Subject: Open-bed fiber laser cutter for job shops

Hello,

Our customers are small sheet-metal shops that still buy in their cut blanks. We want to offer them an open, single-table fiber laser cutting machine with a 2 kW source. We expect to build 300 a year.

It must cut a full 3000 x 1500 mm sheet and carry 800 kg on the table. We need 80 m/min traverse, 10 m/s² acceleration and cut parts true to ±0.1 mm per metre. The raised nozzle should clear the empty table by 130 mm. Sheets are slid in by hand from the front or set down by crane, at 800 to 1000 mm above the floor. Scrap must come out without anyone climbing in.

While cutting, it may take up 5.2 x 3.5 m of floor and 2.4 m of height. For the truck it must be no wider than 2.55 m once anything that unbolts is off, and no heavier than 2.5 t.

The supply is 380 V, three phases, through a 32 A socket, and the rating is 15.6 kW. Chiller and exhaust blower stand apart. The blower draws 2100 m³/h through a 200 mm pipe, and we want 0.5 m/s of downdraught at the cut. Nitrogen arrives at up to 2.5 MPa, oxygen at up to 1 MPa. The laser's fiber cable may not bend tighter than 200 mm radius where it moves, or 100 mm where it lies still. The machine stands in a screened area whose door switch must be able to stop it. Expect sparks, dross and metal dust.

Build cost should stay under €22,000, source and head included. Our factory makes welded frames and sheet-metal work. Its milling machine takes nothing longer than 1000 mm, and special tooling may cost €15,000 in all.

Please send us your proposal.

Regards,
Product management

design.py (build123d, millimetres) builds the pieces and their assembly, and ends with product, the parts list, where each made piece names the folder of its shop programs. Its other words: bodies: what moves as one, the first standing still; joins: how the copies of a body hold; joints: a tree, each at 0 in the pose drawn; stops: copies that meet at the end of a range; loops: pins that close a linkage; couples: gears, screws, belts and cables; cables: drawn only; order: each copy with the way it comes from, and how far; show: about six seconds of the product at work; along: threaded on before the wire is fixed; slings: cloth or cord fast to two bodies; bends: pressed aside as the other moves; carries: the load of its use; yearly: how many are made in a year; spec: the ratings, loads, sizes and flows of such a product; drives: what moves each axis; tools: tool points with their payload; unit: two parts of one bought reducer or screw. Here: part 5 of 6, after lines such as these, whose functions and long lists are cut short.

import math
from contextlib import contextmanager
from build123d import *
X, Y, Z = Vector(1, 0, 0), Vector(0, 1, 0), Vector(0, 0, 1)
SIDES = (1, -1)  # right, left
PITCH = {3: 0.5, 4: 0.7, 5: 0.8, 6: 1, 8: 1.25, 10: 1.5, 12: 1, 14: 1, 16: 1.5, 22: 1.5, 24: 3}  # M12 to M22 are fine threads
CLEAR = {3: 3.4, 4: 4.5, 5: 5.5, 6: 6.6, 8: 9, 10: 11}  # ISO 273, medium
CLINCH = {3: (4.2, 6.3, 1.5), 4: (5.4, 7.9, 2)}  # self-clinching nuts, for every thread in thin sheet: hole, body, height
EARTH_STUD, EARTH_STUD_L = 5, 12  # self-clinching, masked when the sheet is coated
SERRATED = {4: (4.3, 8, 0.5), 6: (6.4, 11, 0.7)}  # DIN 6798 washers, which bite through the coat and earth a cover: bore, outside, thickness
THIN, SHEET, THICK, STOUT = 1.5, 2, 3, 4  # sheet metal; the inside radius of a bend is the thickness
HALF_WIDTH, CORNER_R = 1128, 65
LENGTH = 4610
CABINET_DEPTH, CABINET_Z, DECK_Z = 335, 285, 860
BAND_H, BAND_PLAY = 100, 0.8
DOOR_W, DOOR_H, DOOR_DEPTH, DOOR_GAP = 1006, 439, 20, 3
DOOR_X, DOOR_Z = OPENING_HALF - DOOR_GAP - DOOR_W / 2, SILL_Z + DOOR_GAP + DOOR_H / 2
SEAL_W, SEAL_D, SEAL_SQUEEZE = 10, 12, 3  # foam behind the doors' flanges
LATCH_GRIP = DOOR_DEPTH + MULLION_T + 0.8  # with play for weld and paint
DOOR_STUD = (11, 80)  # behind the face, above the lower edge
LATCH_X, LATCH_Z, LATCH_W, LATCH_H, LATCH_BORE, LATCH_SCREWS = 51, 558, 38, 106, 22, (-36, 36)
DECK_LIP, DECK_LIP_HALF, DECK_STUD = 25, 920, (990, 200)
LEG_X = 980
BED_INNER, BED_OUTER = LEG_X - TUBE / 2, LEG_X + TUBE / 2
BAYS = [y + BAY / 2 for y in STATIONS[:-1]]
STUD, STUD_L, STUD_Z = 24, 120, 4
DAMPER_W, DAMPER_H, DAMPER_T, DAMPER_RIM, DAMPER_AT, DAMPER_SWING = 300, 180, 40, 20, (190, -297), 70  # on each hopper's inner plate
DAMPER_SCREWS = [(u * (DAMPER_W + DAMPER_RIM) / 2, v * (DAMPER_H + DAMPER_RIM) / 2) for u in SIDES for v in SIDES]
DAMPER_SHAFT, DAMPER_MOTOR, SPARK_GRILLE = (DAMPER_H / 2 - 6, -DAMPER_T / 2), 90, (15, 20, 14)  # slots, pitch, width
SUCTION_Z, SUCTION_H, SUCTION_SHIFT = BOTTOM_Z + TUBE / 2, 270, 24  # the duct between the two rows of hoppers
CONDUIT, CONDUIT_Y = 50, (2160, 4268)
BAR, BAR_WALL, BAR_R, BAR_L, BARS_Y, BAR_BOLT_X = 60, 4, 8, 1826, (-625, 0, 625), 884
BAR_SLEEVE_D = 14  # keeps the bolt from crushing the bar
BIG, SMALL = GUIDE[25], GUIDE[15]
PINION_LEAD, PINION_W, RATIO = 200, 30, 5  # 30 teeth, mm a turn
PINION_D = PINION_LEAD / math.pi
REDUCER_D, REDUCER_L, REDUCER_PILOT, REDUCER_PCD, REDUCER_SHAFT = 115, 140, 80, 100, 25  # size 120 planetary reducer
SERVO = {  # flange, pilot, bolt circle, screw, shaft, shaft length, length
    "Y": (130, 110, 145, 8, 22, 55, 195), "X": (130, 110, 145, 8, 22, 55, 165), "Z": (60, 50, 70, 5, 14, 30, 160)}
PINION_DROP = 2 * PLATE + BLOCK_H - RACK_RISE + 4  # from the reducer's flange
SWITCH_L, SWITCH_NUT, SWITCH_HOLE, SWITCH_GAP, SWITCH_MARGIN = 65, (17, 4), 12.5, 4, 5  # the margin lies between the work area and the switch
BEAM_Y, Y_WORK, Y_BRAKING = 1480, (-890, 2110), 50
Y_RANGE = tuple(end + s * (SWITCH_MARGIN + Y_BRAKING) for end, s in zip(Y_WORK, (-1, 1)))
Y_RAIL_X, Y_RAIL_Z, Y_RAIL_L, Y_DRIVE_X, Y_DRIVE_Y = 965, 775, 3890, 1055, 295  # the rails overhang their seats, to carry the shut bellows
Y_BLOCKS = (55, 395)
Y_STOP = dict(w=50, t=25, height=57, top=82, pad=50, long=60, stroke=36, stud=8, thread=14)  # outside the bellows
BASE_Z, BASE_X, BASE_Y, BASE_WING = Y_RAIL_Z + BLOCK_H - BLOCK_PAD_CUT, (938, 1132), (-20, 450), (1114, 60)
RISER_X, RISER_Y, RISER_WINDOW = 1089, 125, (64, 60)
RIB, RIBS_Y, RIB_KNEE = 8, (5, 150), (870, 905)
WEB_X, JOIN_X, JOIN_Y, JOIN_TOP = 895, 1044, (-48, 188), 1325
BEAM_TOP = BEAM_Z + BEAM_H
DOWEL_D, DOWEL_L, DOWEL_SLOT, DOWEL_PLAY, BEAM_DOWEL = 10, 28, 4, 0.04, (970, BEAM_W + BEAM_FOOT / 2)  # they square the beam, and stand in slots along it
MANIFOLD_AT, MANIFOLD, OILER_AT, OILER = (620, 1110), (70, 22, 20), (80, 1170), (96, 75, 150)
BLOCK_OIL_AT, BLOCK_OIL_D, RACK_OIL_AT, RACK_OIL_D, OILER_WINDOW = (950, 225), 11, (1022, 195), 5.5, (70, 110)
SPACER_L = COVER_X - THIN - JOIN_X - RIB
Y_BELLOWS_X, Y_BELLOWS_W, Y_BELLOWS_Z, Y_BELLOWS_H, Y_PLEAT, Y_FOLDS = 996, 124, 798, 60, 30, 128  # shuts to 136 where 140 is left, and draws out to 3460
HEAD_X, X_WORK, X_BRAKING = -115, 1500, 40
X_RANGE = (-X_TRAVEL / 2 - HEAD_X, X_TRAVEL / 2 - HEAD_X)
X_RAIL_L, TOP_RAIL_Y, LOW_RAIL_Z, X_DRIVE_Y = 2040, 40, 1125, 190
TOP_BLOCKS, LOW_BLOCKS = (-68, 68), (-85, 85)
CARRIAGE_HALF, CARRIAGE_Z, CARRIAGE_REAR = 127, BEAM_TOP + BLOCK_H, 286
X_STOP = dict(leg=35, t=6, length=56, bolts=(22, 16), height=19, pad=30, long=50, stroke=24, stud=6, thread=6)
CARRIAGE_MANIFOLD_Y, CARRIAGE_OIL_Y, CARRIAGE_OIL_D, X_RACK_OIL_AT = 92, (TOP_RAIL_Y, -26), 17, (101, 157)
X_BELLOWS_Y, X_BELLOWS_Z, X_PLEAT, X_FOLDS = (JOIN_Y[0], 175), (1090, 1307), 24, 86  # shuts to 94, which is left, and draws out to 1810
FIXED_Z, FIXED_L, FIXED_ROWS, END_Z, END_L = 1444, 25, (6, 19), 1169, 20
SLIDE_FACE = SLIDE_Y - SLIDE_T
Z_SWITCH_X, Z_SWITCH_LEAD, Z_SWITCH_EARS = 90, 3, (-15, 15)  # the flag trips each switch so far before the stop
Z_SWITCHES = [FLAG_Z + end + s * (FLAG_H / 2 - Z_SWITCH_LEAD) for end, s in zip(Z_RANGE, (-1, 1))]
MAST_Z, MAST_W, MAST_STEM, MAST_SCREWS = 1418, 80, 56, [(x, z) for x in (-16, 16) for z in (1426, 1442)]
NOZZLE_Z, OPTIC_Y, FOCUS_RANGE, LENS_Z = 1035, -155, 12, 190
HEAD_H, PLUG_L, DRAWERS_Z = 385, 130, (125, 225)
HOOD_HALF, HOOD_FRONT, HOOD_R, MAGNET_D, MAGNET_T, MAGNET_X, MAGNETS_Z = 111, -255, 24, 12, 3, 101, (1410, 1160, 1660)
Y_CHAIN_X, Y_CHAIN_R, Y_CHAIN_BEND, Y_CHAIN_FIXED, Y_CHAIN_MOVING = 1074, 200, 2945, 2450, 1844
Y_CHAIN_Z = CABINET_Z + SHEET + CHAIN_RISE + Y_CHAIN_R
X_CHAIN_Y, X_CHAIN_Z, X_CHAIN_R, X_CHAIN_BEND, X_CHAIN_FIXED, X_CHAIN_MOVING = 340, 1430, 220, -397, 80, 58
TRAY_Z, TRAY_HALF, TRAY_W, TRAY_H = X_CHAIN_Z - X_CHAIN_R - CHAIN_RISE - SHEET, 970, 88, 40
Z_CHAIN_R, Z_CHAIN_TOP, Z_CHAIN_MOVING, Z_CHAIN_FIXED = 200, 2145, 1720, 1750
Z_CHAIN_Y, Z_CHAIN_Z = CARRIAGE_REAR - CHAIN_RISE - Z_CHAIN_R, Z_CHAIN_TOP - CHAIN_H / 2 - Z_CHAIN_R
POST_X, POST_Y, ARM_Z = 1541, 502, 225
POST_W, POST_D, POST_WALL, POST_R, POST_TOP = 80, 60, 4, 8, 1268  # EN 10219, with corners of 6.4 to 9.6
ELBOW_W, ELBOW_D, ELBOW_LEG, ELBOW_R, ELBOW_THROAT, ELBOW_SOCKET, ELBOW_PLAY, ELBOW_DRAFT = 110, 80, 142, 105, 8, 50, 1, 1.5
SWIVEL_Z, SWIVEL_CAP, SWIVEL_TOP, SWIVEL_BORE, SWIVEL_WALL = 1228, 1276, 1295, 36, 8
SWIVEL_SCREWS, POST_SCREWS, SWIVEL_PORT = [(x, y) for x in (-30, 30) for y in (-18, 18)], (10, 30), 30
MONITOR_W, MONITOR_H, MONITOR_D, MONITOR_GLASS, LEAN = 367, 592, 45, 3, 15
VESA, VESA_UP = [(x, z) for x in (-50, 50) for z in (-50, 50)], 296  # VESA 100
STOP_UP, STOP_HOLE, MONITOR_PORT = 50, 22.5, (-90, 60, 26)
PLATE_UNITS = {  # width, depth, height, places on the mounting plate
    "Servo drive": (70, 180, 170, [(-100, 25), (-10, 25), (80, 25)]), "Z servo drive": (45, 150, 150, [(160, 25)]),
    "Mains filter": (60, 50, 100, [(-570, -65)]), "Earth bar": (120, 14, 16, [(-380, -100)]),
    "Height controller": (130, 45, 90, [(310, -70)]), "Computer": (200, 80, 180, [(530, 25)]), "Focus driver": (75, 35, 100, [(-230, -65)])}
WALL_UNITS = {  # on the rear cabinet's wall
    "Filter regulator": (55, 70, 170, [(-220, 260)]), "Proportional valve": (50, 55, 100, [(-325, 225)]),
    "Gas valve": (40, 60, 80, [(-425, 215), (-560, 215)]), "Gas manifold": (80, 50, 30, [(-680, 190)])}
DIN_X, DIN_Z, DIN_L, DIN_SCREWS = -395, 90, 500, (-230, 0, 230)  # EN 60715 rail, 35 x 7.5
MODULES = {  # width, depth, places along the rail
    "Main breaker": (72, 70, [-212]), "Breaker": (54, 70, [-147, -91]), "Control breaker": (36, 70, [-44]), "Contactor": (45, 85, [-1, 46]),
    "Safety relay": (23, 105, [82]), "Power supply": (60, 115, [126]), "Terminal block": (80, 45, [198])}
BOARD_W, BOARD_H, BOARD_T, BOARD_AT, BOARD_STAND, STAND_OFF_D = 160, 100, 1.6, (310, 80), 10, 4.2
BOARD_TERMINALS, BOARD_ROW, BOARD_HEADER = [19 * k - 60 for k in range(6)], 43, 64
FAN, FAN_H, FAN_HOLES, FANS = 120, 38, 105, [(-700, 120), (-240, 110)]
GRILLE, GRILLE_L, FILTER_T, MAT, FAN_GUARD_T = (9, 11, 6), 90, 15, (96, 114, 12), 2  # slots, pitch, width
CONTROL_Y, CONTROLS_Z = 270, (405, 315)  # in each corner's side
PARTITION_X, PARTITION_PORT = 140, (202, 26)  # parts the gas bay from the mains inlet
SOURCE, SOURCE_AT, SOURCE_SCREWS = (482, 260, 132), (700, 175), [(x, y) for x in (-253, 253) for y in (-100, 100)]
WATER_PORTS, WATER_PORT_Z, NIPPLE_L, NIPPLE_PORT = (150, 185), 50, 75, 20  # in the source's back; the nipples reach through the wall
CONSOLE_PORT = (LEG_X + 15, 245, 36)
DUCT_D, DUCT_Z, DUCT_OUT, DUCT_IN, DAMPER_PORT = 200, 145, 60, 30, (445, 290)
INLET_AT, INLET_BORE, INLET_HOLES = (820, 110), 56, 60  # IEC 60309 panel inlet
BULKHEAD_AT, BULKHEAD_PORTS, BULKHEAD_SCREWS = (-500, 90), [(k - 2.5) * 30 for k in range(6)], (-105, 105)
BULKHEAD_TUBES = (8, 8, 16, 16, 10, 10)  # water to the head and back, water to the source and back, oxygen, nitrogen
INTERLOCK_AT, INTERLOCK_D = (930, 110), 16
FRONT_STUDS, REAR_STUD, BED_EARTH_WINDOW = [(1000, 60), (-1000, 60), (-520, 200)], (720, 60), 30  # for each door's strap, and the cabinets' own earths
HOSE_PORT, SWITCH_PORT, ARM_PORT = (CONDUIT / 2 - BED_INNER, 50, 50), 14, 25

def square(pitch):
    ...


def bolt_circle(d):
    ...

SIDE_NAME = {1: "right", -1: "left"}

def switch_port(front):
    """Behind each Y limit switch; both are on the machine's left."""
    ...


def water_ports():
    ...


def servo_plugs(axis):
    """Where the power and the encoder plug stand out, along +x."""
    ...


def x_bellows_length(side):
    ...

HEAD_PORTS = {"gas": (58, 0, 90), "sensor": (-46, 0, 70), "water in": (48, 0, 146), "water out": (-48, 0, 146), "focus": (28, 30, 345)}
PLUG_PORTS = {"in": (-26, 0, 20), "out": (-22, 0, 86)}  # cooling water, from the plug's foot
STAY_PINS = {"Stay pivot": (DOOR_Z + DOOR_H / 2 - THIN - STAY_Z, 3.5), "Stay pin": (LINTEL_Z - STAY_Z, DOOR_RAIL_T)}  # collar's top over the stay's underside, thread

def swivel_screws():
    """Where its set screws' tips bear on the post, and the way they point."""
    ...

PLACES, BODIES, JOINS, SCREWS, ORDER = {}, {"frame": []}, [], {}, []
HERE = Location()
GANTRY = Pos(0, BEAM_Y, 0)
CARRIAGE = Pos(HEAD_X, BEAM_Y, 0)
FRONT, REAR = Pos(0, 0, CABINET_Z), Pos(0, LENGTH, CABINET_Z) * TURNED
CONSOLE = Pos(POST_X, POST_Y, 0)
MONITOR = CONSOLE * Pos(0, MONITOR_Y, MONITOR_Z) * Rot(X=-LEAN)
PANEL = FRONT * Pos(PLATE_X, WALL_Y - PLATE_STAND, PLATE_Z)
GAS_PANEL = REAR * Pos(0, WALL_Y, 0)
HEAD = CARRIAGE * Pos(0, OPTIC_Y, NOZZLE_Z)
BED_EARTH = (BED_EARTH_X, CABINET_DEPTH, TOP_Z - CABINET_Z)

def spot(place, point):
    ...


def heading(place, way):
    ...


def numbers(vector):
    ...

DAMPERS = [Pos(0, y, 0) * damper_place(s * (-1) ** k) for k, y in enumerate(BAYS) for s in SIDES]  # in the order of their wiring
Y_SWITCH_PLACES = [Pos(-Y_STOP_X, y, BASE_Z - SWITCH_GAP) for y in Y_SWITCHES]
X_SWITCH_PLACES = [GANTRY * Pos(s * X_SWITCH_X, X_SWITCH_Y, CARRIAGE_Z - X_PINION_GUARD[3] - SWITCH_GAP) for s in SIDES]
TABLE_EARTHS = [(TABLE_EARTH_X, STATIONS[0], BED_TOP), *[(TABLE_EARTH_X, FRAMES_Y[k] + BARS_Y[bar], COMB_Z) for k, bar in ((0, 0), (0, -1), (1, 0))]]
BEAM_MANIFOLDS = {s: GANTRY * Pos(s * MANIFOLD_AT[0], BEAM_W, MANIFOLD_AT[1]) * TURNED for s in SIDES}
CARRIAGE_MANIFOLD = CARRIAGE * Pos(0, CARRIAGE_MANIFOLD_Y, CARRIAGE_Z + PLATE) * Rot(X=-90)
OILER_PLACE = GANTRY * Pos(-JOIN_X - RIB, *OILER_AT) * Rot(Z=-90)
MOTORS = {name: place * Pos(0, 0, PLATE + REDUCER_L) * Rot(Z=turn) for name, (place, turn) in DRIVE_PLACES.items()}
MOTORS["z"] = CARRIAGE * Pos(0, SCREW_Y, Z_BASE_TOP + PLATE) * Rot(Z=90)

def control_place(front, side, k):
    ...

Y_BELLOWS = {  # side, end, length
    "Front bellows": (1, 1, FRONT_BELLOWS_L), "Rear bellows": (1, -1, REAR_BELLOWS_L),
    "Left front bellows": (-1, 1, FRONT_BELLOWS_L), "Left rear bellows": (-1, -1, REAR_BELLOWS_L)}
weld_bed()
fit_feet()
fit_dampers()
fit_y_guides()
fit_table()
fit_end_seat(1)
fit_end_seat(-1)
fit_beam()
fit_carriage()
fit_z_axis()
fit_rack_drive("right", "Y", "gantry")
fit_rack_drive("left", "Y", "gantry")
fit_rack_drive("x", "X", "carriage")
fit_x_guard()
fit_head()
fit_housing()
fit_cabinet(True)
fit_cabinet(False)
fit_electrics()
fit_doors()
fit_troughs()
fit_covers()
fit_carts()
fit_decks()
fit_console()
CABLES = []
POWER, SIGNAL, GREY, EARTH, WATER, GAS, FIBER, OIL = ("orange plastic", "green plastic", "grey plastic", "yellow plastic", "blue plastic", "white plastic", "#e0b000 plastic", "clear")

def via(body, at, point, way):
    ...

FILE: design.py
def back(points):
    return [[body, point, [-v + 0 for v in way]] for body, point, way in points[::-1]]


def cable(d, finish, *runs):
    CABLES.append({"d": d, "finish": finish, "through": [point for run in runs for point in run]})


def lane(stations, u, v):
    """One line's way through a bundle: u across it and v through it."""
    return [via(body, at, Vector(point) + side * u + side.cross(way) * v, way) for body, at, point, way, side in stations]


LOW_RUN, HIGH_RUN = Y_CHAIN_Z - Y_CHAIN_R, Y_CHAIN_Z + Y_CHAIN_R
TRAY_RUN, CARRIAGE_RUN = X_CHAIN_Z - X_CHAIN_R, X_CHAIN_Z + X_CHAIN_R
CABINET_RUN = [("frame", HERE, (470, 80, 480), X, -Y), ("frame", HERE, (900, 80, 465), X, -Y)]
TROUGH = [("frame", HERE, (Y_CHAIN_X, 290, LOW_RUN + 3), Y, X), ("frame", HERE, (Y_CHAIN_X, 400, LOW_RUN + 3), Y, X)]
Y_LOOP = [("frame", HERE, (Y_CHAIN_X, Y_CHAIN_FIXED - 100, LOW_RUN), Y, X), ("frame", HERE, (Y_CHAIN_X, Y_CHAIN_BEND, LOW_RUN), Y, X),
          ("frame", HERE, (Y_CHAIN_X, Y_CHAIN_BEND + Y_CHAIN_R, Y_CHAIN_Z), Z, X), ("frame", HERE, (Y_CHAIN_X, Y_CHAIN_BEND, HIGH_RUN), -Y, X),
          ("gantry", HERE, (Y_CHAIN_X, Y_CHAIN_MOVING, HIGH_RUN), -Y, X)]
RISER = [("gantry", GANTRY, (RISER_X, 220, HIGH_RUN), -Y, X), ("gantry", GANTRY, (RISER_X, RISER_Y, BASE_Z - 3), Z, X), ("gantry", GANTRY, (RISER_X, RISER_Y, 1120), Z, X),
         ("gantry", GANTRY, (RISER_X, 240, 1235), Y, X)]
TRAY_END = [("gantry", GANTRY, (989, X_CHAIN_Y, TRAY_RUN + 20), -X, Y)]
X_LOOP = [("gantry", GANTRY, (700, X_CHAIN_Y, TRAY_RUN), -X, Y), ("gantry", GANTRY, (X_CHAIN_BEND, X_CHAIN_Y, TRAY_RUN), -X, Y),
          ("gantry", GANTRY, (X_CHAIN_BEND - X_CHAIN_R, X_CHAIN_Y, X_CHAIN_Z), Z, Y), ("gantry", GANTRY, (X_CHAIN_BEND, X_CHAIN_Y, CARRIAGE_RUN), X, Y),
          ("carriage", CARRIAGE, (X_CHAIN_MOVING, X_CHAIN_Y, CARRIAGE_RUN), X, Y)]
Z_LOOP = [("carriage", CARRIAGE, (0, Z_CHAIN_Y + Z_CHAIN_R, Z_CHAIN_FIXED), Z, X), ("carriage", CARRIAGE, (0, Z_CHAIN_Y + Z_CHAIN_R, Z_CHAIN_Z), Z, X),
          ("carriage", CARRIAGE, (0, Z_CHAIN_Y, Z_CHAIN_Z + Z_CHAIN_R), -Y, X), ("carriage", CARRIAGE, (0, Z_CHAIN_Y - Z_CHAIN_R, Z_CHAIN_Z), -Z, X),
          ("slide", CARRIAGE, (0, Z_CHAIN_Y - Z_CHAIN_R, Z_CHAIN_MOVING - 60), -Z, X)]
SERVICE_RUN = [("frame", HERE, (-Y_CHAIN_X, LENGTH - 290, LOW_RUN + 3), -Y, -X), ("frame", HERE, (-Y_CHAIN_X, 290, LOW_RUN + 3), -Y, -X)]
HOSE_RUN = [("frame", REAR, (HOSE_PORT[0], 280, HOSE_PORT[1]), Y, X), ("frame", HERE, (-HOSE_PORT[0], CONDUIT_Y[0] - 10, CABINET_Z + HOSE_PORT[1]), -Y, -X),
            ("frame", HERE, (965, 2040, 325), X, -Y)]
HOSES = [(14, 8), (-14, 8), (8.5, -9), (-8.5, -9), (0, 12)]  # in the conduit, in the bulkhead's order
COLUMN, ROW = 12, (-19, -6.5, 6.5, 19)


def in_chain(column, row):
    """In the chains the fiber changes places with the Z encoder's cable, and lies outside the middle."""
    return column * COLUMN, ROW[{(2, 3): 1, (2, 1): 3}.get((column, row), row)]


def up_riser(column, row):
    return lane(Y_LOOP, *in_chain(column, row)) + lane(RISER, column * COLUMN, ROW[row])


def terminal(piece, copy=0, u=0.22, v=0):
    """A line that leaves a unit on the mounting plate, from its terminals."""
    if piece == "Interface board":
        return [via("frame", PANEL, (BOARD_AT[0] + u, -BOARD_STAND - BOARD_T, BOARD_AT[1] + v), -Y)]
    if piece in MODULES:
        w, d, places = MODULES[piece]
        return [via("frame", PANEL, (DIN_X + places[copy] + u * w, -0.7 * d, DIN_Z + (34 if v >= 0 else -34)), -Y)]
    w, d, h, places = PLATE_UNITS[piece]
    return [via("frame", PANEL, (places[copy][0] + u * w, -d - 8, places[copy][1] + v * h), -Y)]


def link(d, finish, a, b):
    """A line between two terminals, in front of all that stands between them."""
    (ax, ay, az), (bx, by, bz) = a[0][1], b[0][1]
    span = Vector(bx - ax, 0, bz - az)
    front = min(ay, by) - min(span.length / 2, 45)
    if span.length < 180:
        return cable(d, finish, a, [via("frame", HERE, ((ax + bx) / 2, front, (az + bz) / 2), span.normalized())], back(b))
    way = span.normalized()
    cable(d, finish, a, [via("frame", HERE, Vector(x, 85, z) + way * k, way) for x, z, k in ((ax, az, 60), (bx, bz, -60))], back(b))


def forward(start):
    """Takes a line from a terminal into the run along the cabinet's front."""
    x, _, z = start[0][1]
    return start + ([via("frame", HERE, (x + 50, 75, z), X)] if x < 300 else [])


def to_gantry(start, column, row):
    return forward(start) + lane(CABINET_RUN + TROUGH, column * COLUMN, ROW[row]) + up_riser(column, row)


def through_x_chain(column, row):
    """And in at the housing's window."""
    u, v = in_chain(column, row)
    return lane(X_LOOP, u, v) + [via("carriage", CARRIAGE, (88 + u, CARRIAGE_REAR - 2, CARRIAGE_RUN - 4 - v), -Y)]


def to_carriage(run, column, row):
    return run + lane(TRAY_END, column * COLUMN, ROW[row]) + through_x_chain(column, row)


def to_slide(run, u, v):
    x, _, z = run[-1][1]
    return run + [via("carriage", CARRIAGE, ((x - HEAD_X + u) / 2, 245, z + (Z_CHAIN_FIXED - z) / 5), (-X).rotate(Axis.Y, 30))] + lane(Z_LOOP, u, v)


def s_bend(a, b):
    """Two like arcs between two points that head the same way."""
    start, end, way = Vector(a[1]), Vector(b[1]), Vector(a[2])
    chord = (end - start).normalized()
    return [a, [a[0], numbers((start + end) / 2), numbers(chord * 2 * chord.dot(way) - way)], b]


def fiber_way():
    """In the bundle's outer corner; in the Z housing it makes a service loop beside the X motor, on its way to the Z chain."""
    (u, v), r, x = in_chain(2, 3), 105, 115
    rise = lane(Z_LOOP, 0, OPTIC_Y - Z_CHAIN_Y + Z_CHAIN_R)
    y, z = rise[0][1][1] - BEAM_Y - r, CARRIAGE_RUN - v - r
    loop = [((x - r, X_CHAIN_Y + u, z + r), X), ((x, X_CHAIN_Y + u - r, z + r), -Y), ((x, y, z + r), -Y), ((x, y - r, z), -Z), ((x - 7, y, z - r), Y), ((x - 14, y + r, z), Z)]
    *loop, last = [via("carriage", CARRIAGE, point, way) for point, way in loop]
    out = [via("frame", FRONT, (SOURCE_AT[0] + SOURCE[0] / 2 + 25, SOURCE_AT[1] - 70, SHEET + 50), X), via("frame", FRONT, (Y_CHAIN_X + u, 237, SHEET + 50), Y)]
    run = lane(TROUGH, u, ROW[3]) + up_riser(2, 3) + lane(TRAY_END, u, ROW[3]) + lane(X_LOOP[:-1], u, v)
    return out + run + loop + s_bend(last, rise[0]) + rise[1:] + [via("slide", HEAD, (0, 0, HEAD_H + PLUG_L), -Z)]


def lines_through(place, w, h):
    """(x, z, diameter) of each line that runs straight through a port; its y is the place's."""
    found = []
    for line in CABLES:
        points = [spot(place.inverse(), point) for _, point, _ in line["through"]]
        found += [(a.X, a.Z, line["d"]) for a, b in zip(points, points[1:]) if a.Y * b.Y < 0 and math.hypot(a.X - b.X, a.Z - b.Z) < 0.01 and abs(a.X) < w / 2 and abs(a.Z) < h / 2]
    return found


def plug(name, axis, body, k):
    return [via(body, MOTORS[name], servo_plugs(axis)[k], -X)]


def switch_tail(body, place):
    return [via(body, place, (0, 0, -SWITCH_L), Z)]


def control_tail(front, side, k):
    return [via("frame", control_place(front, side, k), (0, 0, -40), -Z)]


def port(piece, copy, side):
    """Leaves a unit on the gas panel, from its underside."""
    w, d, h, places = WALL_UNITS[piece]
    return [via("frame", GAS_PANEL, (places[copy][0] + side * w / 4, -d / 2, places[copy][1] - h / 2), -Z)]


def coil(piece, copy):
    _, d, h, places = WALL_UNITS[piece]
    return [via("frame", GAS_PANEL, (places[copy][0], -d, places[copy][1] - h / 4), -Y)]


def inlet(k):
    return [via("frame", REAR, (BULKHEAD_AT[0] + BULKHEAD_PORTS[k], 20, BULKHEAD_AT[1]), Y)]


def to_front(u, v, across=True):
    """From the rear cabinet, under the duct, through the partition and along the left trough."""
    under = [via("frame", REAR, (x, PARTITION_PORT[0] - COLUMN - u, PARTITION_PORT[1] + 0.7 * v), X) for x in (-200, 940)] if across else []
    return under + lane(SERVICE_RUN, u, v) + [via("frame", HERE, (-950, 80 - u, 380 + v), X)]


def into(end):
    x, _, z = end[0][1]
    return [via("frame", HERE, (x - 70, 75, z), X)] + back(end)


def along_beam(k, *xs):
    return [via("gantry", GANTRY, (x, 225 + 12 * k, TRAY_Z + 8), -X) for x in xs]


def board(k, row):
    return terminal("Interface board", 0, BOARD_TERMINALS[k], row * (BOARD_ROW + 4))


def to_source(y, z=70):
    return [via("frame", FRONT, (SOURCE_AT[0] - SOURCE[0] / 2, SOURCE_AT[1] + y, SHEET + z), X)]


def hose(start, k, column, row):
    return start + lane(HOSE_RUN, *HOSES[k]) + up_riser(column, row)

def wire_axes():
    """Servo motors, encoders and limit switches."""
    for k, (d, finish, u) in enumerate(((10, POWER, -0.2), (7, SIGNAL, 0.22))):
        cable(d, finish, to_gantry(terminal("Servo drive", 0, u, -0.2), -2, k), [via("gantry", GANTRY, (x, 280, 1216 + 12 * k), -X) for x in (1025, 925)], [via("gantry", GANTRY, (876 + 12 * k, 280, 1167 + 24 * k), -Z)], plug("right", "Y", "gantry", k))
        cable(d, finish, to_gantry(terminal("Servo drive", 1, u, -0.2), -2, k + 2), [via("gantry", GANTRY, (1025, 280, 1242 + 12 * k), -X)], along_beam(k + 2, 780, -820), plug("left", "Y", "gantry", k))
        *run, window = to_carriage(to_gantry(terminal("Servo drive", 2, u, -0.2), 1, 2 - k), 1, 2 - k)
        cable(d, finish, run, s_bend(window, via("carriage", MOTORS["x"], Vector(servo_plugs("X")[k]) + Vector(-7, 11, 0), -Y)))  # angled plugs
        cable(d - 1, finish, to_carriage(to_gantry(terminal("Z servo drive", 0, u, -0.2), 2, 2 - k), 2, 2 - k), plug("z", "Z", "carriage", k))
    for k, (s, place) in enumerate(zip(SIDES, X_SWITCH_PLACES)):
        over = [via("gantry", GANTRY, (1000, 280, 1205 + 20 * k), -X)] + (along_beam(1, 780, -840) if k else [])
        down = [via("gantry", place, (s * 85, 40, -75), -Z), via("gantry", place, (s * 40, 10, -110), X * -s)]
        cable(4, GREY, to_gantry(board(k, -1), -1, k), over, down, switch_tail("gantry", place))
    for k, z in enumerate(Z_SWITCHES):
        down = [via("carriage", CARRIAGE, (110, 0, 1600), -Y), via("carriage", CARRIAGE, (118, -84 - 8 * k, 1500), -Z), via("carriage", CARRIAGE, (118, -84 - 8 * k, z + 25), -Z)]
        cable(4, GREY, to_carriage(to_gantry(board(2 + k, -1), *((1, 3), (2, 0))[k]), *((-1, 3), (2, 0))[k]), down, [via("carriage", CARRIAGE, (Z_SWITCH_X + 9, -84 - 8 * k, z), -X)])
    tails = []
    for front, at, place in zip((True, False), (FRONT, REAR), Y_SWITCH_PLACES):
        (x, z), way = switch_port(front), heading(at, -Y)
        tails.append(back(switch_tail("frame", place)) + [via("frame", place, way * 13 - Z * (SWITCH_L + 13), way), via("frame", at, (x, CABINET_DEPTH + 15, z), -Y), via("frame", at, (x, 280, z), -Y)])
    cable(4, GREY, tails[0], [via("frame", HERE, (-900, 90, 690), X)], into(board(4, -1)))
    cable(4, GREY, tails[1], [via("frame", REAR, (1040, 170, 300), -Z)], to_front(-2 * COLUMN, ROW[3], False), into(board(5, -1)))


def wire_head():
    """Fiber, water, gas, height sensor, focus motor and earth."""
    def head(name, x):
        point = HEAD_PORTS[name]
        return [via("slide", HEAD, (x, point[1], 345), -Z), via("slide", HEAD, point, -Z)]

    def qbh(name):
        return [via("slide", HEAD, Vector(PLUG_PORTS[name]) + Z * HEAD_H, -Z)]

    cable(8, FIBER, fiber_way())
    cable(BULKHEAD_TUBES[0], WATER, to_slide(to_carriage(hose(inlet(0), 0, 0, 0), 0, 0), 14, -14), head("water in", 48))
    cable(BULKHEAD_TUBES[0], WATER, qbh("in"), head("water out", -48))
    cable(BULKHEAD_TUBES[1], WATER, to_slide(to_carriage(hose(inlet(1), 1, 0, 1), 0, 1), -14, -14), qbh("out"))
    cable(BULKHEAD_TUBES[4], GAS, to_slide(to_carriage(hose(port("Gas manifold", 0, -1) + [via("frame", REAR, (-790, 220, 70), -X)], 4, 1, 0), 1, 0), 28, -14), head("gas", 60))
    cable(5, GREY, to_slide(to_carriage(to_gantry(terminal("Height controller"), 0, 2), 0, 2), -28, -14), [via("slide", HEAD, (-62, 0, 390), -Z), via("slide", HEAD, (-62, 0, 110), -Z), via("slide", HEAD, HEAD_PORTS["sensor"], -Z)])
    cable(7, GREY, to_slide(to_carriage(to_gantry(terminal("Focus driver", 0, 0.22, -0.2), 0, 3), 0, 3), 28, 6), [via("slide", HEAD, HEAD_PORTS["focus"], -Z)])
    cable(4, EARTH, to_slide(to_carriage(to_gantry(terminal("Earth bar"), -1, 2), -1, 2), -16, 6), [via("slide", CARRIAGE, (-16, -136, 1470), -Z), via("slide", CARRIAGE, (-16, SLIDE_FACE - STOUT - 5, MAST_SCREWS[1][1]), Y)])


def lay_oil():
    """Each rack's line ends over its teeth, just ahead of the pinion."""
    def gantry(point, way):
        return [via("gantry", GANTRY, point, way)]

    def carriage(point, way):
        return [via("carriage", CARRIAGE, point, way)]

    def side(s, end):
        return [via("gantry", BEAM_MANIFOLDS[s], (-end * MANIFOLD[0] / 2, -12, 0), -X)]

    def outlet(body, at, k):
        return [via(body, at, ((-20, -12, 9, 15, 21)[k], -MANIFOLD[1] - 8, -2), -Y)]

    (w, d, h), (_, out, high) = OILER, BIG["nipple"]
    x, nipple = -JOIN_X - RIB - d / 2, BIG["block"][1] / 2 + out
    cable(5, GREY, to_gantry(board(3, 1), -1, 3), gantry((1020, 275, 1255), -X), along_beam(0, 780, -820), gantry((-1040, 212, 1210), -X), [via("gantry", OILER_PLACE, (3 - d / 2, -d / 2, 40), X)])
    cable(4, OIL, [via("gantry", OILER_PLACE, (-w / 4, -d / 2, -h / 2), -Z)], gantry((x, 150, 1070), Y), gantry((-1040, 208, 1075), X), gantry((-780, 195, 1095), X), side(-1, -1))
    cable(4, OIL, side(-1, 1), side(1, -1))
    down = carriage((80, 150, 1665), -Y) + carriage((80, CARRIAGE_MANIFOLD_Y, 1600), -Z) + carriage((80, CARRIAGE_MANIFOLD_Y, 1360), -Z)
    cable(4, OIL, side(1, 1), gantry((830, 240, 1110), X), gantry((885, 265, 1190), Z), gantry((830, 305, 1240), Vector(-0.8, 0.6, 0)), through_x_chain(-1, 0), down,
          [via("carriage", CARRIAGE_MANIFOLD, (MANIFOLD[0] / 2, -12, 0), -X)])
    for s in SIDES:
        def drop(k, x, y, z):
            return outlet("gantry", BEAM_MANIFOLDS[s], k) + gantry((s * 700, 215 + 5 * k, 1100), X * s) + gantry((s * (x - 50), y, 1090), X * s) + gantry((s * x, y, 1040), -Z) + gantry((s * x, y, z), -Z)

        for k, (end, y) in enumerate(zip((-1, 1), Y_BLOCKS)):
            x, z = BLOCK_OIL_AT[0] + 2.5 * end, Y_RAIL_Z + high
            cable(4, OIL, drop(k, x, BLOCK_OIL_AT[1], z + 14), gantry((s * x, BLOCK_OIL_AT[1] + 14 * end, z), Y * end), gantry((s * Y_RAIL_X, y - end * nipple, z), Y * end))
        cable(4, OIL, drop(2, *RACK_OIL_AT, BASE_Z - 1))
        k = 2 - s
        for y, start, x, (to_y, z) in ((CARRIAGE_OIL_Y[0], k, TOP_BLOCKS[s > 0], (TOP_RAIL_Y, BEAM_TOP + high)), (CARRIAGE_OIL_Y[1], k - 1, LOW_BLOCKS[s > 0], (-high, LOW_RAIL_Z))):
            over = carriage((3 * s, (CARRIAGE_MANIFOLD_Y + y) / 2, 1330 + (CARRIAGE_MANIFOLD_Y - y) / 2), -Y) + carriage((3 * s, y, 1330), -Z)
            cable(4, OIL, outlet("carriage", CARRIAGE_MANIFOLD, 3 - start), over, carriage((3 * s, y, z + abs(x) - nipple - 3), -Z), carriage((x - s * nipple, to_y, z), X * s))
    cable(4, OIL, outlet("carriage", CARRIAGE_MANIFOLD, 4), carriage((65, 115, 1380), Vector(0.8, 0.6, 0)), carriage((*X_RACK_OIL_AT, 1330), -Z), carriage((*X_RACK_OIL_AT, CARRIAGE_Z - 1), -Z))


def lay_gas_and_water():
    gas = BULKHEAD_TUBES[4]
    cable(gas, GAS, inlet(4), [via("frame", REAR, (-330, 170, 90), X)], back(port("Filter regulator", 0, 1)))
    cable(gas, GAS, inlet(5), [via("frame", REAR, (-485, 130, 105), Vector(-0.6, 0.8, 0))], back(port("Gas valve", 1, 1)))
    for a, b in ((port("Filter regulator", 0, -1), port("Proportional valve", 0, 1)), (port("Proportional valve", 0, -1), port("Gas valve", 0, 1)),
                 (port("Gas valve", 0, -1), port("Gas manifold", 0, 0)), (port("Gas valve", 1, -1), port("Gas manifold", 0, 1))):
        start, end = Vector(a[0][1]), Vector(b[0][1])
        cable(gas, GAS, a, [via("frame", HERE, (start + end) / 2 - Z * (end - start).length / 2, (end - start).normalized())], back(b))
    for k, (piece, copy, end) in enumerate((("Gas valve", 0, board(1, 1)), ("Gas valve", 1, board(2, 1)), ("Proportional valve", 0, terminal("Computer", 0, -0.2, -0.3)),
                                            ("Proportional valve", 0, terminal("Power supply", 0, 0, -1)))):
        cable(5, GREY, coil(piece, copy), to_front(-COLUMN, ROW[k]), into(end))
    for k, (x, z) in enumerate(water_ports(), 2):
        run = lane(HOSE_RUN[:2] + [("frame", HERE, (-HOSE_PORT[0], 700, CABINET_Z + HOSE_PORT[1]), -Y, -X)], *HOSES[k])
        cable(BULKHEAD_TUBES[k], WATER, inlet(k), run, [via("frame", FRONT, (x, SOURCE_AT[1] + SOURCE[1] / 2 + NIPPLE_L, z), -Y)])


def wire_dampers():
    """Supply and bus go to the first, and one cable on from each to the next, over the duct."""
    def tail(at, u):
        return [via("frame", at, (u - DAMPER_W / 2 - DAMPER_RIM - DAMPER_MOTOR / 2, DAMPER_H / 2 + DAMPER_RIM + up, -DAMPER_T / 2), Y) for up in (0, 50)]

    over = SUCTION_Z + SUCTION_H + 45
    for u, start in ((-2.5, terminal("Power supply", 0, -0.3, -1)), (2.5, terminal("Computer", 0, 0.3, 0.28))):
        x, z = DAMPER_PORT[0] + u, CABINET_Z + DAMPER_PORT[1]
        out = [via("frame", HERE, (360, 120, z), X), *[via("frame", HERE, (x, y, z), Y) for y in (240, 345)], via("frame", HERE, (300, 410 + u, z), -X)]
        cable(4, GREY, forward(start)[:1 if u > 0 else 2], out, [via("frame", HERE, (45 + u, y, over), Y) for y in (500, BAYS[0] - 120)], back(tail(DAMPERS[0], 8 * u - 10)))
    for a, b in zip(DAMPERS, DAMPERS[1:]):
        start, end = tail(a, 30), tail(b, -30)
        (ax, ay, _), (bx, by, _) = start[1][1], end[1][1]
        middle = [((0, (ay + by) / 2, over + 15), Vector(bx - ax, by - ay).normalized())] if ax * bx < 0 else [((0.6 * ax, y, over), Y) for y in (ay + 70, by - 70)]
        cable(5, GREY, start, [via("frame", HERE, point, way) for point, way in middle], back(end))


def wire_controls():
    """Mains, the source, the controls in the corners, and the console."""
    def contacts(dz, way):
        return [via("frame", FRONT, (70 - HALF_WIDTH, CONTROL_Y, CONTROLS_Z[0] + dz), way)]

    mains = [via("frame", REAR, (INLET_AT[0], 30, INLET_AT[1]), Y)]
    cable(16, "black rubber", mains, lane(SERVICE_RUN, 22, -8), [via("frame", HERE, (-1010, 130, 400), Vector(0.6, 0, 0.8)), via("frame", HERE, (-950, 220, 590), Z)], contacts(-16, -X))
    cable(12, "black rubber", contacts(16, X), [via("frame", HERE, (-930, 190, 700), Vector(0.6, -0.8, 0)), via("frame", HERE, (-860, 130, 655), Vector(0.6, 0, -0.8))], back(terminal("Main breaker", 0, 0, 1)))
    cable(5, EARTH, contacts(0, X), [via("frame", HERE, (-920, 150, 560), Vector(0.6, 0, -0.8))], into(terminal("Earth bar", 0, -0.2, 0)))
    cable(5, EARTH, mains, [via("frame", REAR, (INLET_AT[0] - 40, 75, INLET_AT[1] - 20), -X)], back(stud(REAR, REAR_STUD)))
    cable(5, GREY, [via("frame", REAR, (INTERLOCK_AT[0], 10, INTERLOCK_AT[1]), Y)], to_front(-2 * COLUMN, ROW[2], False), into(terminal("Safety relay", 0, -0.3, -1)))
    for d, finish, start, y in ((10, POWER, terminal("Breaker", 1, 0, -1), 10), (6, GREY, terminal("Computer", 0, -0.2, -0.15), 40), (4, GREY, terminal("Safety relay", 0, 0, -1), 60)):
        x, _, z = start[0][1]
        cable(d, finish, start, [via("frame", HERE, (x + 60, 90, z - 40), X), via("frame", HERE, (0, 90, 400), X)] if x < 0 else [], to_source(y))
    cable(5, GREY, control_tail(True, -1, 1), [via("frame", HERE, (-880, 90, 570), X)], into(terminal("Safety relay", 0, -0.15, 1)))
    cable(5, GREY, control_tail(True, 1, 0), [via("frame", HERE, (900, 170, 640), -X), via("frame", HERE, (430, 150, 500), -Z), via("frame", HERE, (410, 150, 430), -Z)], to_source(-25, 100))
    for side, rows in ((-1, (1, 2)), (1, (0, 3))):
        for k, row in enumerate(rows):
            down = [via("frame", REAR, (side * (980 + 30 * k), 190, 200), -Z)] + [via("frame", REAR, (-850, 190, 40 - 10 * k), X)] * (side < 0)
            end = into(terminal("Safety relay", 0, 0.15 * side, -1)) if k else [via("frame", HERE, (200, 78, 380), X)] + to_source(15 * side - 60, 90)
            cable(5, GREY, control_tail(False, side, k), down, to_front(0, ROW[row], side < 0), end)
    # console: video and USB in one sleeve, the display's supply, and the stop button's two channels
    for d, o, start, end in ((10, 5, terminal("Computer", 0, 0.22, 0.2), [((MONITOR_PORT[0] + 5, -28, MONITOR_PORT[1] + 30), Z)]),
                             (5, -2.6, terminal("Power supply", 0, -0.3, 1), [((MONITOR_PORT[0] - 10, -28, MONITOR_PORT[1] + 30), Z)]),
                             (5, -7.8, terminal("Safety relay", 0, 0, 1), [((x, -MONITOR_D / 2, STOP_UP), X) for x in (MONITOR_PORT[0] + 25, MONITOR_W / 2 - 40)])):
        cable(d, GREY, forward(start), [via("frame", HERE, (880, 150, 520), X), via("frame", FRONT, (CONSOLE_PORT[0] + o, CONSOLE_PORT[1], 20), -Z), via("frame", HERE, (LEG_X, 345, ARM_Z + o), Y),
              via("frame", HERE, (LEG_X - 10, POST_Y - 55, ARM_Z + o), Y), via("frame", HERE, (BED_OUTER - 5, POST_Y, ARM_Z + o), X), via("frame", CONSOLE, (-70, o, ARM_Z), X),
              via("frame", CONSOLE, (0, o, ARM_Z + 70), Z), via("frame", CONSOLE, (0, o, POST_TOP - 200), Z), via("console", CONSOLE, (0, o, SWIVEL_TOP + 12), Z),
              via("console", CONSOLE, (-50, -20 + o, SWIVEL_TOP + 55), Vector(-0.8, -0.6, 0)), via("console", MONITOR, (MONITOR_PORT[0] + o, 5, MONITOR_PORT[1] - 3), -Y),
              *[via("console", MONITOR, point, way) for point, way in end]])


def wire_mounting_plate():
    for k, (piece, copy) in enumerate((("Breaker", 0), ("Breaker", 1), ("Control breaker", 0))):
        link(6, POWER, terminal("Main breaker", 0, 0.3 - 0.2 * k, -1), terminal(piece, copy, 0, 1))
    link(4, POWER, terminal("Main breaker", 0, -0.3, -1), terminal("Mains filter", 0, -0.2, -0.25))  # the drives' neutral
    link(6, POWER, terminal("Breaker", 0, 0, -1), terminal("Contactor", 0, -0.2, 1))
    link(6, POWER, terminal("Contactor", 0, -0.2, -1), terminal("Contactor", 1, -0.2, 1))
    link(6, POWER, terminal("Contactor", 1, -0.2, -1), terminal("Mains filter", 0, -0.2, 0))
    link(6, POWER, terminal("Mains filter", 0, 0.22, 0), terminal("Terminal block", 0, -0.3, -1))
    link(4, POWER, terminal("Control breaker", 0, 0, -1), terminal("Power supply", 0, -0.2, -1))
    link(4, POWER, terminal("Control breaker", 0, 0.3, -1), terminal("Computer", 0, -0.2, 0.05))
    for k in range(2):  # each contactor's coil and mirror contact
        link(4, GREY, terminal("Safety relay", 0, -0.3, 1), terminal("Contactor", k, 0.2, 1))
    link(3, GREY, terminal("Power supply", 0, 0, 1), terminal("Safety relay", 0, 0.3, 1))
    link(4, GREY, terminal("Power supply", 0, 0.3, 1), board(0, 1))
    link(4, GREY, terminal("Power supply", 0, 0.3, -1), terminal("Height controller", 0, -0.2, 0))
    link(4, GREY, terminal("Power supply", 0, 0.15, -1), terminal("Focus driver", 0, -0.2, -0.2))
    link(5, GREY, terminal("Computer", 0, 0.22, -0.2), terminal("Focus driver", 0, 0.22, 0.1))
    link(4, GREY, terminal("Safety relay", 0, 0.3, -1), board(5, 1))
    link(4, GREY, board(4, 1), terminal("Z servo drive", 0, 0.22, 0.25))
    link(7, GREY, terminal("Interface board", 0, BOARD_HEADER), terminal("Computer", 0, -0.2, 0))
    link(5, GREY, terminal("Computer", 0, -0.2, -0.38), terminal("Height controller", 0, 0.22, 0.2))
    link(4, GREY, terminal("Computer", 0, 0.22, 0.28), terminal("Safety relay", 0, 0.15, 1))
    link(5, GREY, terminal("Height controller", 0, -0.2, -0.2), terminal("Z servo drive", 0, 0.22, 0.05))
    for k, (piece, copy) in enumerate((("Servo drive", 0), ("Servo drive", 1), ("Servo drive", 2), ("Z servo drive", 0))):
        link(6, POWER, terminal("Terminal block", 0, -0.3 + 0.2 * k, 1), terminal(piece, copy, -0.2, 0.05))
        link(5, GREY, terminal("Safety relay", 0, -0.3 + 0.2 * k, 1), terminal(piece, copy, 0.22, 0.12))  # quick stop and safe torque off
        if k < 3:
            link(6, GREY, terminal("Computer", 0, 0.22, 0.1 * k - 0.1), terminal(piece, copy, 0.22, 0.2))
    for x, y in FANS:
        cable(4, POWER, terminal("Control breaker", 0, -0.3, -1), [via("frame", FRONT, (x + 120, y, 140), -Z), via("frame", FRONT, (x + FAN / 2, y, FILTER_T + 20), -X)])


def stud(at, point):
    return [via("frame", at, (*point, EARTH_STUD_L), Z)]


def wire_earths():
    cable(5, EARTH, terminal("Earth bar", 0, -0.3, 0), [via("frame", HERE, (-400, 110, 680), X), via("frame", HERE, (30, 150, 700), X), via("frame", FRONT, Vector(BED_EARTH) - Y * 7, Y)])
    cable(5, EARTH, terminal("Earth bar", 0, 0.3, 0), back(stud(FRONT, FRONT_STUDS[2])))
    for s, point in zip(SIDES, FRONT_STUDS):
        cable(4, EARTH, [via(f"{SIDE_NAME[s]} door", HERE, (s * (DOOR_X + DOOR_W / 2 - EARTH_STUD_L + 3), DOOR_STUD[0] + 2, DOOR_Z - DOOR_H / 2 + DOOR_STUD[1]), Y)], back(stud(FRONT, point)))
    for at, point in ((FRONT, FRONT_STUDS[0]), (REAR, REAR_STUD)):
        cable(4, EARTH, [via("frame", at, (*DECK_STUD, DECK_Z - CABINET_Z - EARTH_STUD_L), -Z)], back(stud(at, point)))
    for a, b in (TABLE_EARTHS[:2], TABLE_EARTHS[2:]):
        cable(5, EARTH, [via("frame", Pos(point), (0, 5 * end, 4), Y) for point, end in ((a, 1), (b, -1))])


wire_axes()
wire_head()
lay_oil()
lay_gas_and_water()
wire_dampers()
wire_controls()
wire_mounting_plate()
wire_earths()


# ================================================================ the product
def made(material, finish, *names):
    return {name: {"folder": name.lower().replace(" ", "_"), "material": material, "finish": finish} for name in names}


def bought(name, material, finish, grams, *threads, **more):
    return {"bought": name, "material": material, "finish": finish, "grams": grams, **({"threads": sum(threads, [])} if threads else {}), **more}


def thread(size, points, way, length, male=False):
    return [{"male": male, "d": size, "pitch": PITCH.get(size, 1), "from": numbers(Vector(p)), "to": numbers(Vector(p) + way * length)} for p in points]


def block_threads(guide):
    return thread(guide["screw"], [(x, y, guide["block"][2]) for x, y in square(guide["holes"])], -Z, guide["thread"])


def bellows(use, length, stroke, folds, grams):
    shut, drawn = sorted(round(length + end) for end in stroke)
    return bought(f"pleated {use} cover, flame-resistant, {folds // 2} pleats with stiffeners that ride on the rail, {shut} shut and {drawn} drawn out", "fabric", "black fabric", grams)


def buffer(stop, joules, grams):
    name = f"cellular polyurethane buffer {stop['pad']} x {stop['long']}, stroke {stop['stroke']}, {joules} J, M{stop['stud']} stud"
    return bought(name, "polyurethane", "black plastic", grams, thread(stop["stud"], [(0, 0, 0)], -Z, stop["thread"], True))


def control(name, finish, grams):
    return bought(name, "PA6", finish, grams, thread(22, [(0, 0, 0)], -Z, 40, True))


def grommet(name, grams):
    return bought(name, "rubber EPDM", "black rubber", grams)


GUIDE_25, GUIDE_15 = "linear guide HGH25CA", "linear guide HGH15CA"
RACK_SET, REDUCER, BALL_SCREW = "helical rack and pinion set, module 2, 30 teeth, hardened and ground", "planetary reducer, size 120, 5:1, with clamp hub", "ball screw SFU1610"
MOTOR = {"Y": "AC servo motor 1.5 kW 7.2 Nm 2000 rpm, 23 bit encoder", "X": "AC servo motor 1 kW 4.8 Nm 2000 rpm, 23 bit encoder", "Z": "AC servo motor 400 W 1.27 Nm 3000 rpm, 23 bit encoder, 24 V brake"}
HEAD_UNIT, LATCH, HINGE, SWIVEL = "auto-focus cutting head 3 kW, with focus motor and QBH clamp ring", "quarter-turn cabinet latch", "cranked hinge 56", "support arm swivel with friction brake and stops"
ROLLER, BK12, BF12 = "ball transfer unit 25, two-hole flange", "BK12 support with paired 7001 angular-contact bearings", "BF12 support with 6000 ball bearing"
DAMPER, CASTOR, STAY = "zone damper 300 x 180 with gasket and bus actuator, 24 V 10 W, 8 Nm", "swivel castor 75, 60 kg, M10 stem", "sliding door stay with two screw pins"
TURN_CATCH, ISOLATOR = "turn catch with friction washer, M4 stud", "main switch, four poles and PE terminal, 380 V 40 A, with padlockable handle and detents"
PIECES = {
    **made("mild steel S235", "black paint", "Left bottom tube", "Right bottom tube", "Top tube", "Cross tube", "End cross tube", "Upright", "End upright", "Spine",
           "Leg", "Foot plate", "Rail seat", "Hopper end", "Hopper side", "Hopper port plate", "Runner", "Ledge", "Conduit", "Panel tie", "Switch tab", "Stop foot",
           "End plate", "Striker", "Riser sleeve", "Castor shelf", "Right seat base", "Left seat base", "Seat gusset",
           "Seat rib", "Seat web", "Joining plate", "Seat top", "Bellows lug", "Pinion guard", "Bellows frame", "Beam bellows frame", "Chain arm", "Tray bracket",
           "Hanger", "Swivel bracket", "Keyboard tray"),
    **made("steel C45", "blackened steel", "Foot pad"),
    **made("steel DC01", "black paint", "Scrap pan", "Suction duct", "Suction floor", "Suction cap", "Suction outlet", "Chain tray", "X pinion guard", "Monitor housing"),
    **made("steel DC01", "white paint", "Left side panel", "Right side panel", "Arm side panel", "Chain side panel", "Guard", "Apron", "Cabinet front", "Rear panel",
           "Right corner", "Left corner", "Front floor", "Rear floor", "Front wall", "Rear wall", "Skirt", "Rear hatch", "Right door", "Left door", "Right end cover",
           "Left end cover", "Right housing side", "Left housing side", "Housing back", "Housing roof", "Housing hatch", "Partition"),
    **made("structural steel S355", "black paint", "Y stop"),
    **made("structural steel S355", "blackened steel", "X stop"),
    **made("mild steel S235", "black oiled steel", "Slat", "Comb", "Table bar"),
    **made("steel DC01", "#a8a8a8 paint", "Band", "Front deck", "Rear deck"),
    **made("mild steel S235", "#a8a8a8 paint", "Roller bar"),
    **made("mild steel S235", "white paint", "Door rail", "Mullion", "Duct", "Chain shelf", "Side rail"),
    **made("galvanised steel DX51D", "zinc steel", "Mounting plate"),
    **made("FR4", "green plastic", "Interface board"),
    **made("aluminium 6063-T6", "black paint", "Beam"),
    **made("aluminium 6061-T6", "aluminium", "Reducer plate", "Carriage plate", "Right cheek", "Left cheek", "Motor plate", "Nut housing"),
    **made("mild steel S235", "blackened steel", "Push block"),
    **made("aluminium 6061-T6", "black anodised aluminium", "Z base", "Z slide"),
    **made("steel DC01", "zinc steel", "Flag"),
    **made("mild steel S235", "zinc steel", "Mast", "Roller prop"),
    **made("steel DC01", "#3a3a3a paint", "Hood"),
    **made("mild steel S235", "#d2d2d2 paint", "Arm flange", "Arm", "Post"),
    **made("aluminium A356", "#858585 paint", "Elbow"),
    **SCREWS,
    "Stud": {"bought": f"ROD M{STUD}x{STUD_L}", "finish": "blackened steel"},
    "Lock nut": {"bought": f"ISO4035 M{STUD}", "finish": "blackened steel"},
    "Pad nut": {"bought": f"ISO4032 M{STUD}", "finish": "blackened steel"},
    "Washer": {"bought": "ISO7089 M8"},
    "Beam washer": {"bought": "ISO7089 M10"},
    "Push nut": {"bought": "ISO4035 M6"},
    "Castor nut": {"bought": "ISO4032 M10"},
    **{f"Serrated washer M{size}": bought(f"serrated washer DIN 6798 A {bore}", "spring steel", "zinc steel", {4: 0.14, 6: 0.35}[size]) for size, (bore, _, _) in SERRATED.items()},
    "Grout": bought("pourable epoxy chocking compound", "epoxy resin", "grey plastic", 1260),
    **{piece: bought("pourable epoxy resin chocking compound, fine filler", "epoxy resin", "dark grey plastic", grams) for piece, grams in (("Rail grout", 290), ("Rack grout", 215), ("Foot grout", 150))},
    **{f"Clinch nut M{size}": {"bought": f"CLINCH M{size}"} for size in CLINCH},
    "Earth stud": {"bought": f"STUD M{EARTH_STUD}x{EARTH_STUD_L}"},
    "Earth nut": {"bought": f"ISO4032 M{EARTH_STUD}"},
    "Sleeve": bought(f"spacer sleeve 8.4 x {BAR_SLEEVE_D} x {BAR - BAR_WALL}", "steel", "zinc steel", 43),
    "Band shim": bought(f"self-adhesive spacer washer {CLEAR[4]} x 12 x {BAND_PLAY}", "PA6", "white plastic", 0.09),
    "Dowel": {"bought": f"ISO2338 {DOWEL_D}x{DOWEL_L}"},
    "Stand-off": {"bought": f"STANDOFF M3x{BOARD_STAND + SHEET}"},
    "Magnet": {"bought": f"MAGNET {MAGNET_D}x{MAGNET_T}"},
    "Spacer": bought("hexagon spacer M6, male and female", "steel", "zinc steel", 55, thread(6, [(0, 0, 0)], -Z, RIB - 1, True), thread(6, [(0, 0, SPACER_L)], -Z, 14)),
    "Pivot screw": bought("shoulder screw 6 x 6, M5", "steel", "blackened steel", 5, thread(5, [(0, 0, 0)], -Z, 6, True)),
    "Pivot bush": bought("flanged plain bush 6 x 8", "acetal (POM)", "black plastic", 0.4),
    "Y rail": bought(GUIDE_25, "hardened steel", "steel", 12520),
    "X rail": bought(GUIDE_25, "hardened steel", "steel", 6550),
    "Guide block": bought(GUIDE_25, "hardened steel", "steel", 510, block_threads(BIG)),
    "Z rail": bought(GUIDE_15, "hardened steel", "steel", 610),
    "Z block": bought(GUIDE_15, "hardened steel", "steel", 180, block_threads(SMALL)),
    "Rack": bought(RACK_SET, "hardened steel", "steel", 3650),
    "Pinion": bought(RACK_SET, "hardened steel", "blackened steel", 800),
    "Pinion washer": bought("shaft end washer 8.4 x 36 x 3", "steel", "blackened steel", 23),
    "Reducer": bought(REDUCER, "steel", "dark grey paint", 4300, thread(8, [(x, y, 0) for x, y in bolt_circle(REDUCER_PCD)], Z, 17),
                      thread(8, [(x, y, REDUCER_L) for x, y in bolt_circle(SERVO["Y"][2])], -Z, 19)),
    "Reducer output": bought(REDUCER, "hardened steel", "steel", 1700, thread(8, [(0, 0, 1 - PINION_DROP)], Z, 22)),
    "Reducer input": bought(REDUCER, "hardened steel", "steel", 500),
    "Y servo": bought(MOTOR["Y"], "aluminium", "black paint", 5700),
    "Y rotor": bought(MOTOR["Y"], "steel", "steel", 2400),
    "X servo": bought(MOTOR["X"], "aluminium", "black paint", 4500),
    "X rotor": bought(MOTOR["X"], "steel", "steel", 1800),
    "Z servo": bought(MOTOR["Z"], "aluminium", "black paint", 1350),
    "Z rotor": bought(MOTOR["Z"], "steel", "steel", 450),
    "Ball screw": bought(BALL_SCREW, "hardened steel", "steel", 450, thread(12, [(0, 0, FIXED_L + 14)], -Z, 13, True)),
    "Ball nut": bought(BALL_SCREW, "hardened steel", "steel", 240),
    "Fixed support": bought(BK12, "steel", "blackened steel", 370),
    "Fixed bearings": bought(BK12, "bearing steel 100Cr6", "steel", 50),
    "End support": bought(BF12, "steel", "blackened steel", 280),
    "End bearing": bought(BF12, "bearing steel 100Cr6", "steel", 20),
    "Bearing nut": bought("bearing lock nut M12 x 1", "steel", "blackened steel", 13, thread(12, [(0, 0, 0)], Z, 8)),
    "Coupling": bought("clamp coupling 30 x 40, bores 10 and 14", "aluminium", "aluminium", 60),
    "Z bumper": bought("self-adhesive polyurethane stop ring 18 x 26 x 20", "polyurethane", "yellow plastic", 7),
    "Buffer": buffer(Y_STOP, 250, 115),
    "Beam buffer": buffer(X_STOP, 75, 35),
    "Limit switch": bought("inductive sensor M12 x 1, 24 V, 8 mm range", "brass", "chrome", 35, thread(12, [(0, 0, -7)], -Z, SWITCH_L - 7, True)),
    "Switch nut": bought("lock nut M12 x 1", "brass", "chrome", 4, thread(12, [(0, 0, 0)], Z, SWITCH_NUT[1])),
    "Z switch": bought("inductive sensor, block, 24 V, 5 mm range", "PBT-GF30", "orange plastic", 25),
    **{piece: bellows("way", length, [end * y for y in Y_RANGE], Y_FOLDS, 1500) for piece, (_, end, length) in Y_BELLOWS.items()},
    "Right beam bellows": bellows("beam", x_bellows_length(1), [-end for end in X_RANGE], X_FOLDS, 1400),
    "Left beam bellows": bellows("beam", x_bellows_length(-1), X_RANGE, X_FOLDS, 1400),
    "Slot brush": bought("self-adhesive strip brush, angled holder, 120 flame-resistant bristles", "PA6", "black plastic", 950, flexible=True),
    "Y chain": bought("closed drag chain 76 x 54, R200", "PA6", "#3a3a3a plastic", 3000, flexible=True),
    "X chain": bought("closed drag chain 76 x 54, R220", "PA6", "#3a3a3a plastic", 2100, flexible=True),
    "Z chain": bought("closed drag chain 88 x 54, R200", "PA6", "#3a3a3a plastic", 1500, flexible=True),
    "Cutting head": bought(HEAD_UNIT, "aluminium", "aluminium", 3100),
    "Focus lens": bought(HEAD_UNIT, "glass", "clear", 60),
    "Window drawer": bought(HEAD_UNIT, "aluminium", "aluminium", 90),
    "Ceramic ring": bought(HEAD_UNIT, "ceramic", "white plastic", 15, thread(14, [(0, 0, 15)], Z, 8)),
    "Lock ring": bought(HEAD_UNIT, "stainless steel 304", "stainless steel", 35),
    "Nozzle": bought("cutting nozzle 28, bore 1.5, M14 x 1, chrome-plated", "copper", "chrome", 40, thread(14, [(0, 0, 21)], -Z, 6, True)),
    "Fiber plug": bought("water-cooled QBH connector of the delivery fiber", "stainless steel 304", "stainless steel", 300),
    "Ball roller": bought(ROLLER, "steel", "chrome", 110),
    "Roller ball": bought(ROLLER, "bearing steel 100Cr6", "chrome", 64),
    "Latch": bought(LATCH, "zinc", "#9a9a9a paint", 150, thread(4, [(0, 0, v) for v in LATCH_SCREWS], -Y, 7.5)),
    "Latch spindle": bought(LATCH, "zinc", "#9a9a9a paint", 22, thread(4, [(0, LATCH_GRIP + 2.8, 0)], -Y, 11)),
    "Latch tongue": bought(LATCH, "steel", "zinc steel", 18),
    "Hinge": bought(HINGE, "zinc", "black paint", 35),
    "Hinge leaf": bought(HINGE, "zinc", "black paint", 22),
    "Catch": bought(TURN_CATCH, "steel", "blackened steel", 9, thread(4, [(0, 0, 0)], -Z, 4, True)),
    "Catch finger": bought(TURN_CATCH, "steel", "blackened steel", 3),
    "Stay": bought(STAY, "steel", "zinc steel", 145),
    **{piece: bought(STAY, "steel", "zinc steel", 9, thread(4, [(0, 0, top)], Z, length, True)) for piece, (top, length) in STAY_PINS.items()},
    "Door seal": bought(f"self-adhesive EPDM foam strip {SEAL_W} x {SEAL_D}", "foam", "black rubber", 40),
    "Castor": bought(CASTOR, "steel", "zinc steel", 230, thread(10, [(0, 0, 0)], Z, 14, True)),
    "Castor wheel": bought(CASTOR, "PA6", "black plastic", 90),
    "Damper": bought(DAMPER, "galvanised steel", "zinc steel", 2100, thread(5, [(x, y, 0) for x, y in DAMPER_SCREWS], -Z, 13)),
    "Damper flap": bought(DAMPER, "galvanised steel", "zinc steel", 820),
    "Swivel": bought(SWIVEL, "aluminium", "#b4b4b4 paint", 450, *[thread(6, [Vector(tip) - way * SWIVEL_WALL for tip in tips], way, SWIVEL_WALL - ELBOW_PLAY) for tips, way in swivel_screws()]),
    "Swivel head": bought(SWIVEL, "aluminium", "#b4b4b4 paint", 260, thread(6, [(x, y, SWIVEL_TOP - SWIVEL_CAP) for x, y in SWIVEL_SCREWS], -Z, 14)),
    "Display": bought("21.5 inch touch display 24 V 30 W", "steel", "black paint", 5200, thread(4, [(x, -THIN, VESA_UP + z) for x, z in VESA], -Y, 10)),
    "Stop button": control("emergency stop switch 22 mm, two NC contacts, 24 V", "red plastic", 45),
    "Key switch": control("key switch 22 mm, 24 V", "black plastic", 55),
    "Hole plug": bought("blanking plug 22 mm", "PA6", "black plastic", 6, thread(22, [(0, 0, 0)], -Z, 12, True)),
    "Emission lamp": control("LED signal lamp 22 mm, 24 V 0.5 W", "orange plastic", 25),
    "Main switch": bought(ISOLATOR, "PA6", "yellow plastic", 35, thread(22, [(0, 0, 0)], -Z, 10, True)),
    "Switch handle": bought(ISOLATOR, "PA6", "red plastic", 30),
    "Switch contacts": bought(ISOLATOR, "PA6", "dark grey plastic", 210),
    "Button nut": bought("fixing ring M22 x 1.5", "PA6", "black plastic", 2, thread(22, [(0, 0, 0)], Z, 5)),
    "Keyboard": bought("wireless keyboard", "ABS", "black plastic", 380),
    "Mouse": bought("wireless mouse", "ABS", "dark grey plastic", 90),
    "Servo drive": bought("servo drive 230 V 1.5 kW, 25 A peak", "aluminium", "dark grey plastic", 1700),

    "Z servo drive": bought("servo drive 230 V 400 W, 8.5 A peak", "aluminium", "dark grey plastic", 850),
    "Mains filter": bought("mains filter, three phases and neutral, 400 V 16 A", "steel", "zinc steel", 550),
    "Earth bar": bought("earth terminal bar", "brass", "brass", 200),
    "Height controller": bought("capacitive height controller 24 V", "aluminium", "black paint", 500),
    "Focus driver": bought("focus motor driver 24 V 2 A", "aluminium", "black paint", 280),
    "Computer": bought("industrial computer with motion card, 230 V 90 W", "aluminium", "black paint", 3200),
    "Filter regulator": bought("gas filter regulator 1 MPa", "aluminium", "grey paint", 600),
    "Gas valve": bought("solenoid valve with check valve, 3 MPa, 24 V 7 W", "brass", "brass", 450),
    "Gas manifold": bought("gas manifold, three ports, with relief valve at 3 MPa", "aluminium", "aluminium", 280),
    "Proportional valve": bought("proportional valve 0 to 1 MPa, 24 V", "aluminium", "white paint", 400),
    "Oiler": bought("automatic oiler 0.5 l, 24 V 10 W", "PC", "white plastic", 1100),
    "Oil manifold": bought("metering oil manifold", "aluminium", "aluminium", 110),
    "DIN rail": bought("DIN rail 35 x 7.5", "steel", "zinc steel", 160),
    "Main breaker": bought("circuit breaker, four poles, 400 V, C32", "PA6", "white plastic", 480),
    "Breaker": bought("circuit breaker, three poles, 400 V, C16", "PA6", "white plastic", 360),
    "Control breaker": bought("circuit breaker, two poles, 230 V, C6", "PA6", "white plastic", 240),
    "Contactor": bought("contactor 32 A with mirror contact, 24 V coil", "PA6", "grey plastic", 520),
    "Safety relay": bought("two-channel safety relay 24 V, with instant and delayed contacts", "PA6", "yellow plastic", 200),
    "Power supply": bought("power supply 230 V to 24 V 10 A", "aluminium", "aluminium", 1000),
    "Terminal block": bought("terminal blocks 41 A", "PA6", "grey plastic", 200),
    "Fan": bought("fan 120 x 38, 230 V 18 W", "PBT-GF30", "black plastic", 480),
    "Fan guard": bought("wire finger guard 120", "steel", "chrome", 45),
    "Inlet filter": bought("filter holder 120", "ABS", "black plastic", 60),
    "Outlet filter": bought("filter holder 120 with threaded inserts", "ABS", "black plastic", 65, thread(4, [(x, y, 0) for x, y in square(FAN_HOLES)], Z, FILTER_T)),
    "Filter mat": bought("filter mat G4, for IP54", "felt", "white fabric", 3),
    "Laser source": bought("fiber laser source 2 kW, 380 V, water-cooled", "aluminium", "dark grey paint", 25000, thread(16, [(x, SOURCE[1] / 2, WATER_PORT_Z) for x in WATER_PORTS], -Y, 12)),
    "Water nipple": bought("long hose nipple 16, M16 x 1.5", "brass", "brass", 85, thread(16, [(0, 0, 0)], -Z, 10, True)),
    "Mains inlet": bought("mains inlet plug IEC 60309, five poles, 400 V 32 A", "PA6", "red plastic", 210),
    "Interlock socket": bought("panel socket M12, eight poles, 24 V", "brass", "chrome", 25, thread(INTERLOCK_D, [(0, 0, 0)], -Z, 10, True)),
    "Socket nut": bought("lock nut M16 x 1.5", "brass", "chrome", 2.8, thread(INTERLOCK_D, [(0, 0, 0)], Z, 3)),
    "Switch bush": grommet(f"grommet for a {SWITCH_PORT} hole", 0.7),
    "Hose bush": grommet(f"grommet for a {HOSE_PORT[2]} hole", 2.5),
    "Nipple bush": grommet(f"grommet for a {NIPPLE_PORT} hole", 1),
    "Floor bush": grommet(f"grommet for a {CONSOLE_PORT[2]} hole", 2),
    "Arm bush": grommet(f"grommet for a {ARM_PORT} hole", 1.5),
    "Swivel bush": grommet(f"grommet for a {SWIVEL_PORT} hole", 2),
    "Monitor bush": grommet(f"grommet for a {MONITOR_PORT[2]} hole", 1.5),
    "Window liner": grommet("edge grommet for the housing's port", 4),
    "Trunk entry": grommet("split cable entry grommet with strain relief, 17 lines", 70),
    "Service entry": grommet("split cable entry grommet with strain relief, 11 lines", 70),
    "Riser entry": grommet("split cable entry grommet with strain relief, 20 lines", 100),
    "Bulkhead": bought("bulkhead plate with four push-in fittings for water and two compression fittings for gas, 4 MPa", "brass", "chrome", 480),
}


def joint(name, kind, on, moves, place, axis, **more):
    return {"name": name, "type": kind, "on": on, "moves": moves, "at": numbers(place.position), "axis": numbers(axis), **more}


def rack_force(torque):
    """Newtons at the rack, through a reducer of 95 per cent."""
    return round(torque * RATIO * 0.95 * 2000 / PINION_D)


def placed(name, piece):
    return [place * piece for place in PLACES[name]]


RACK_DRIVES = [("right", "y", "gantry", 1, "Rack-2"), ("left", "y", "gantry", -1, "Rack-6"), ("x", "x", "carriage", -1, "Rack-10")]
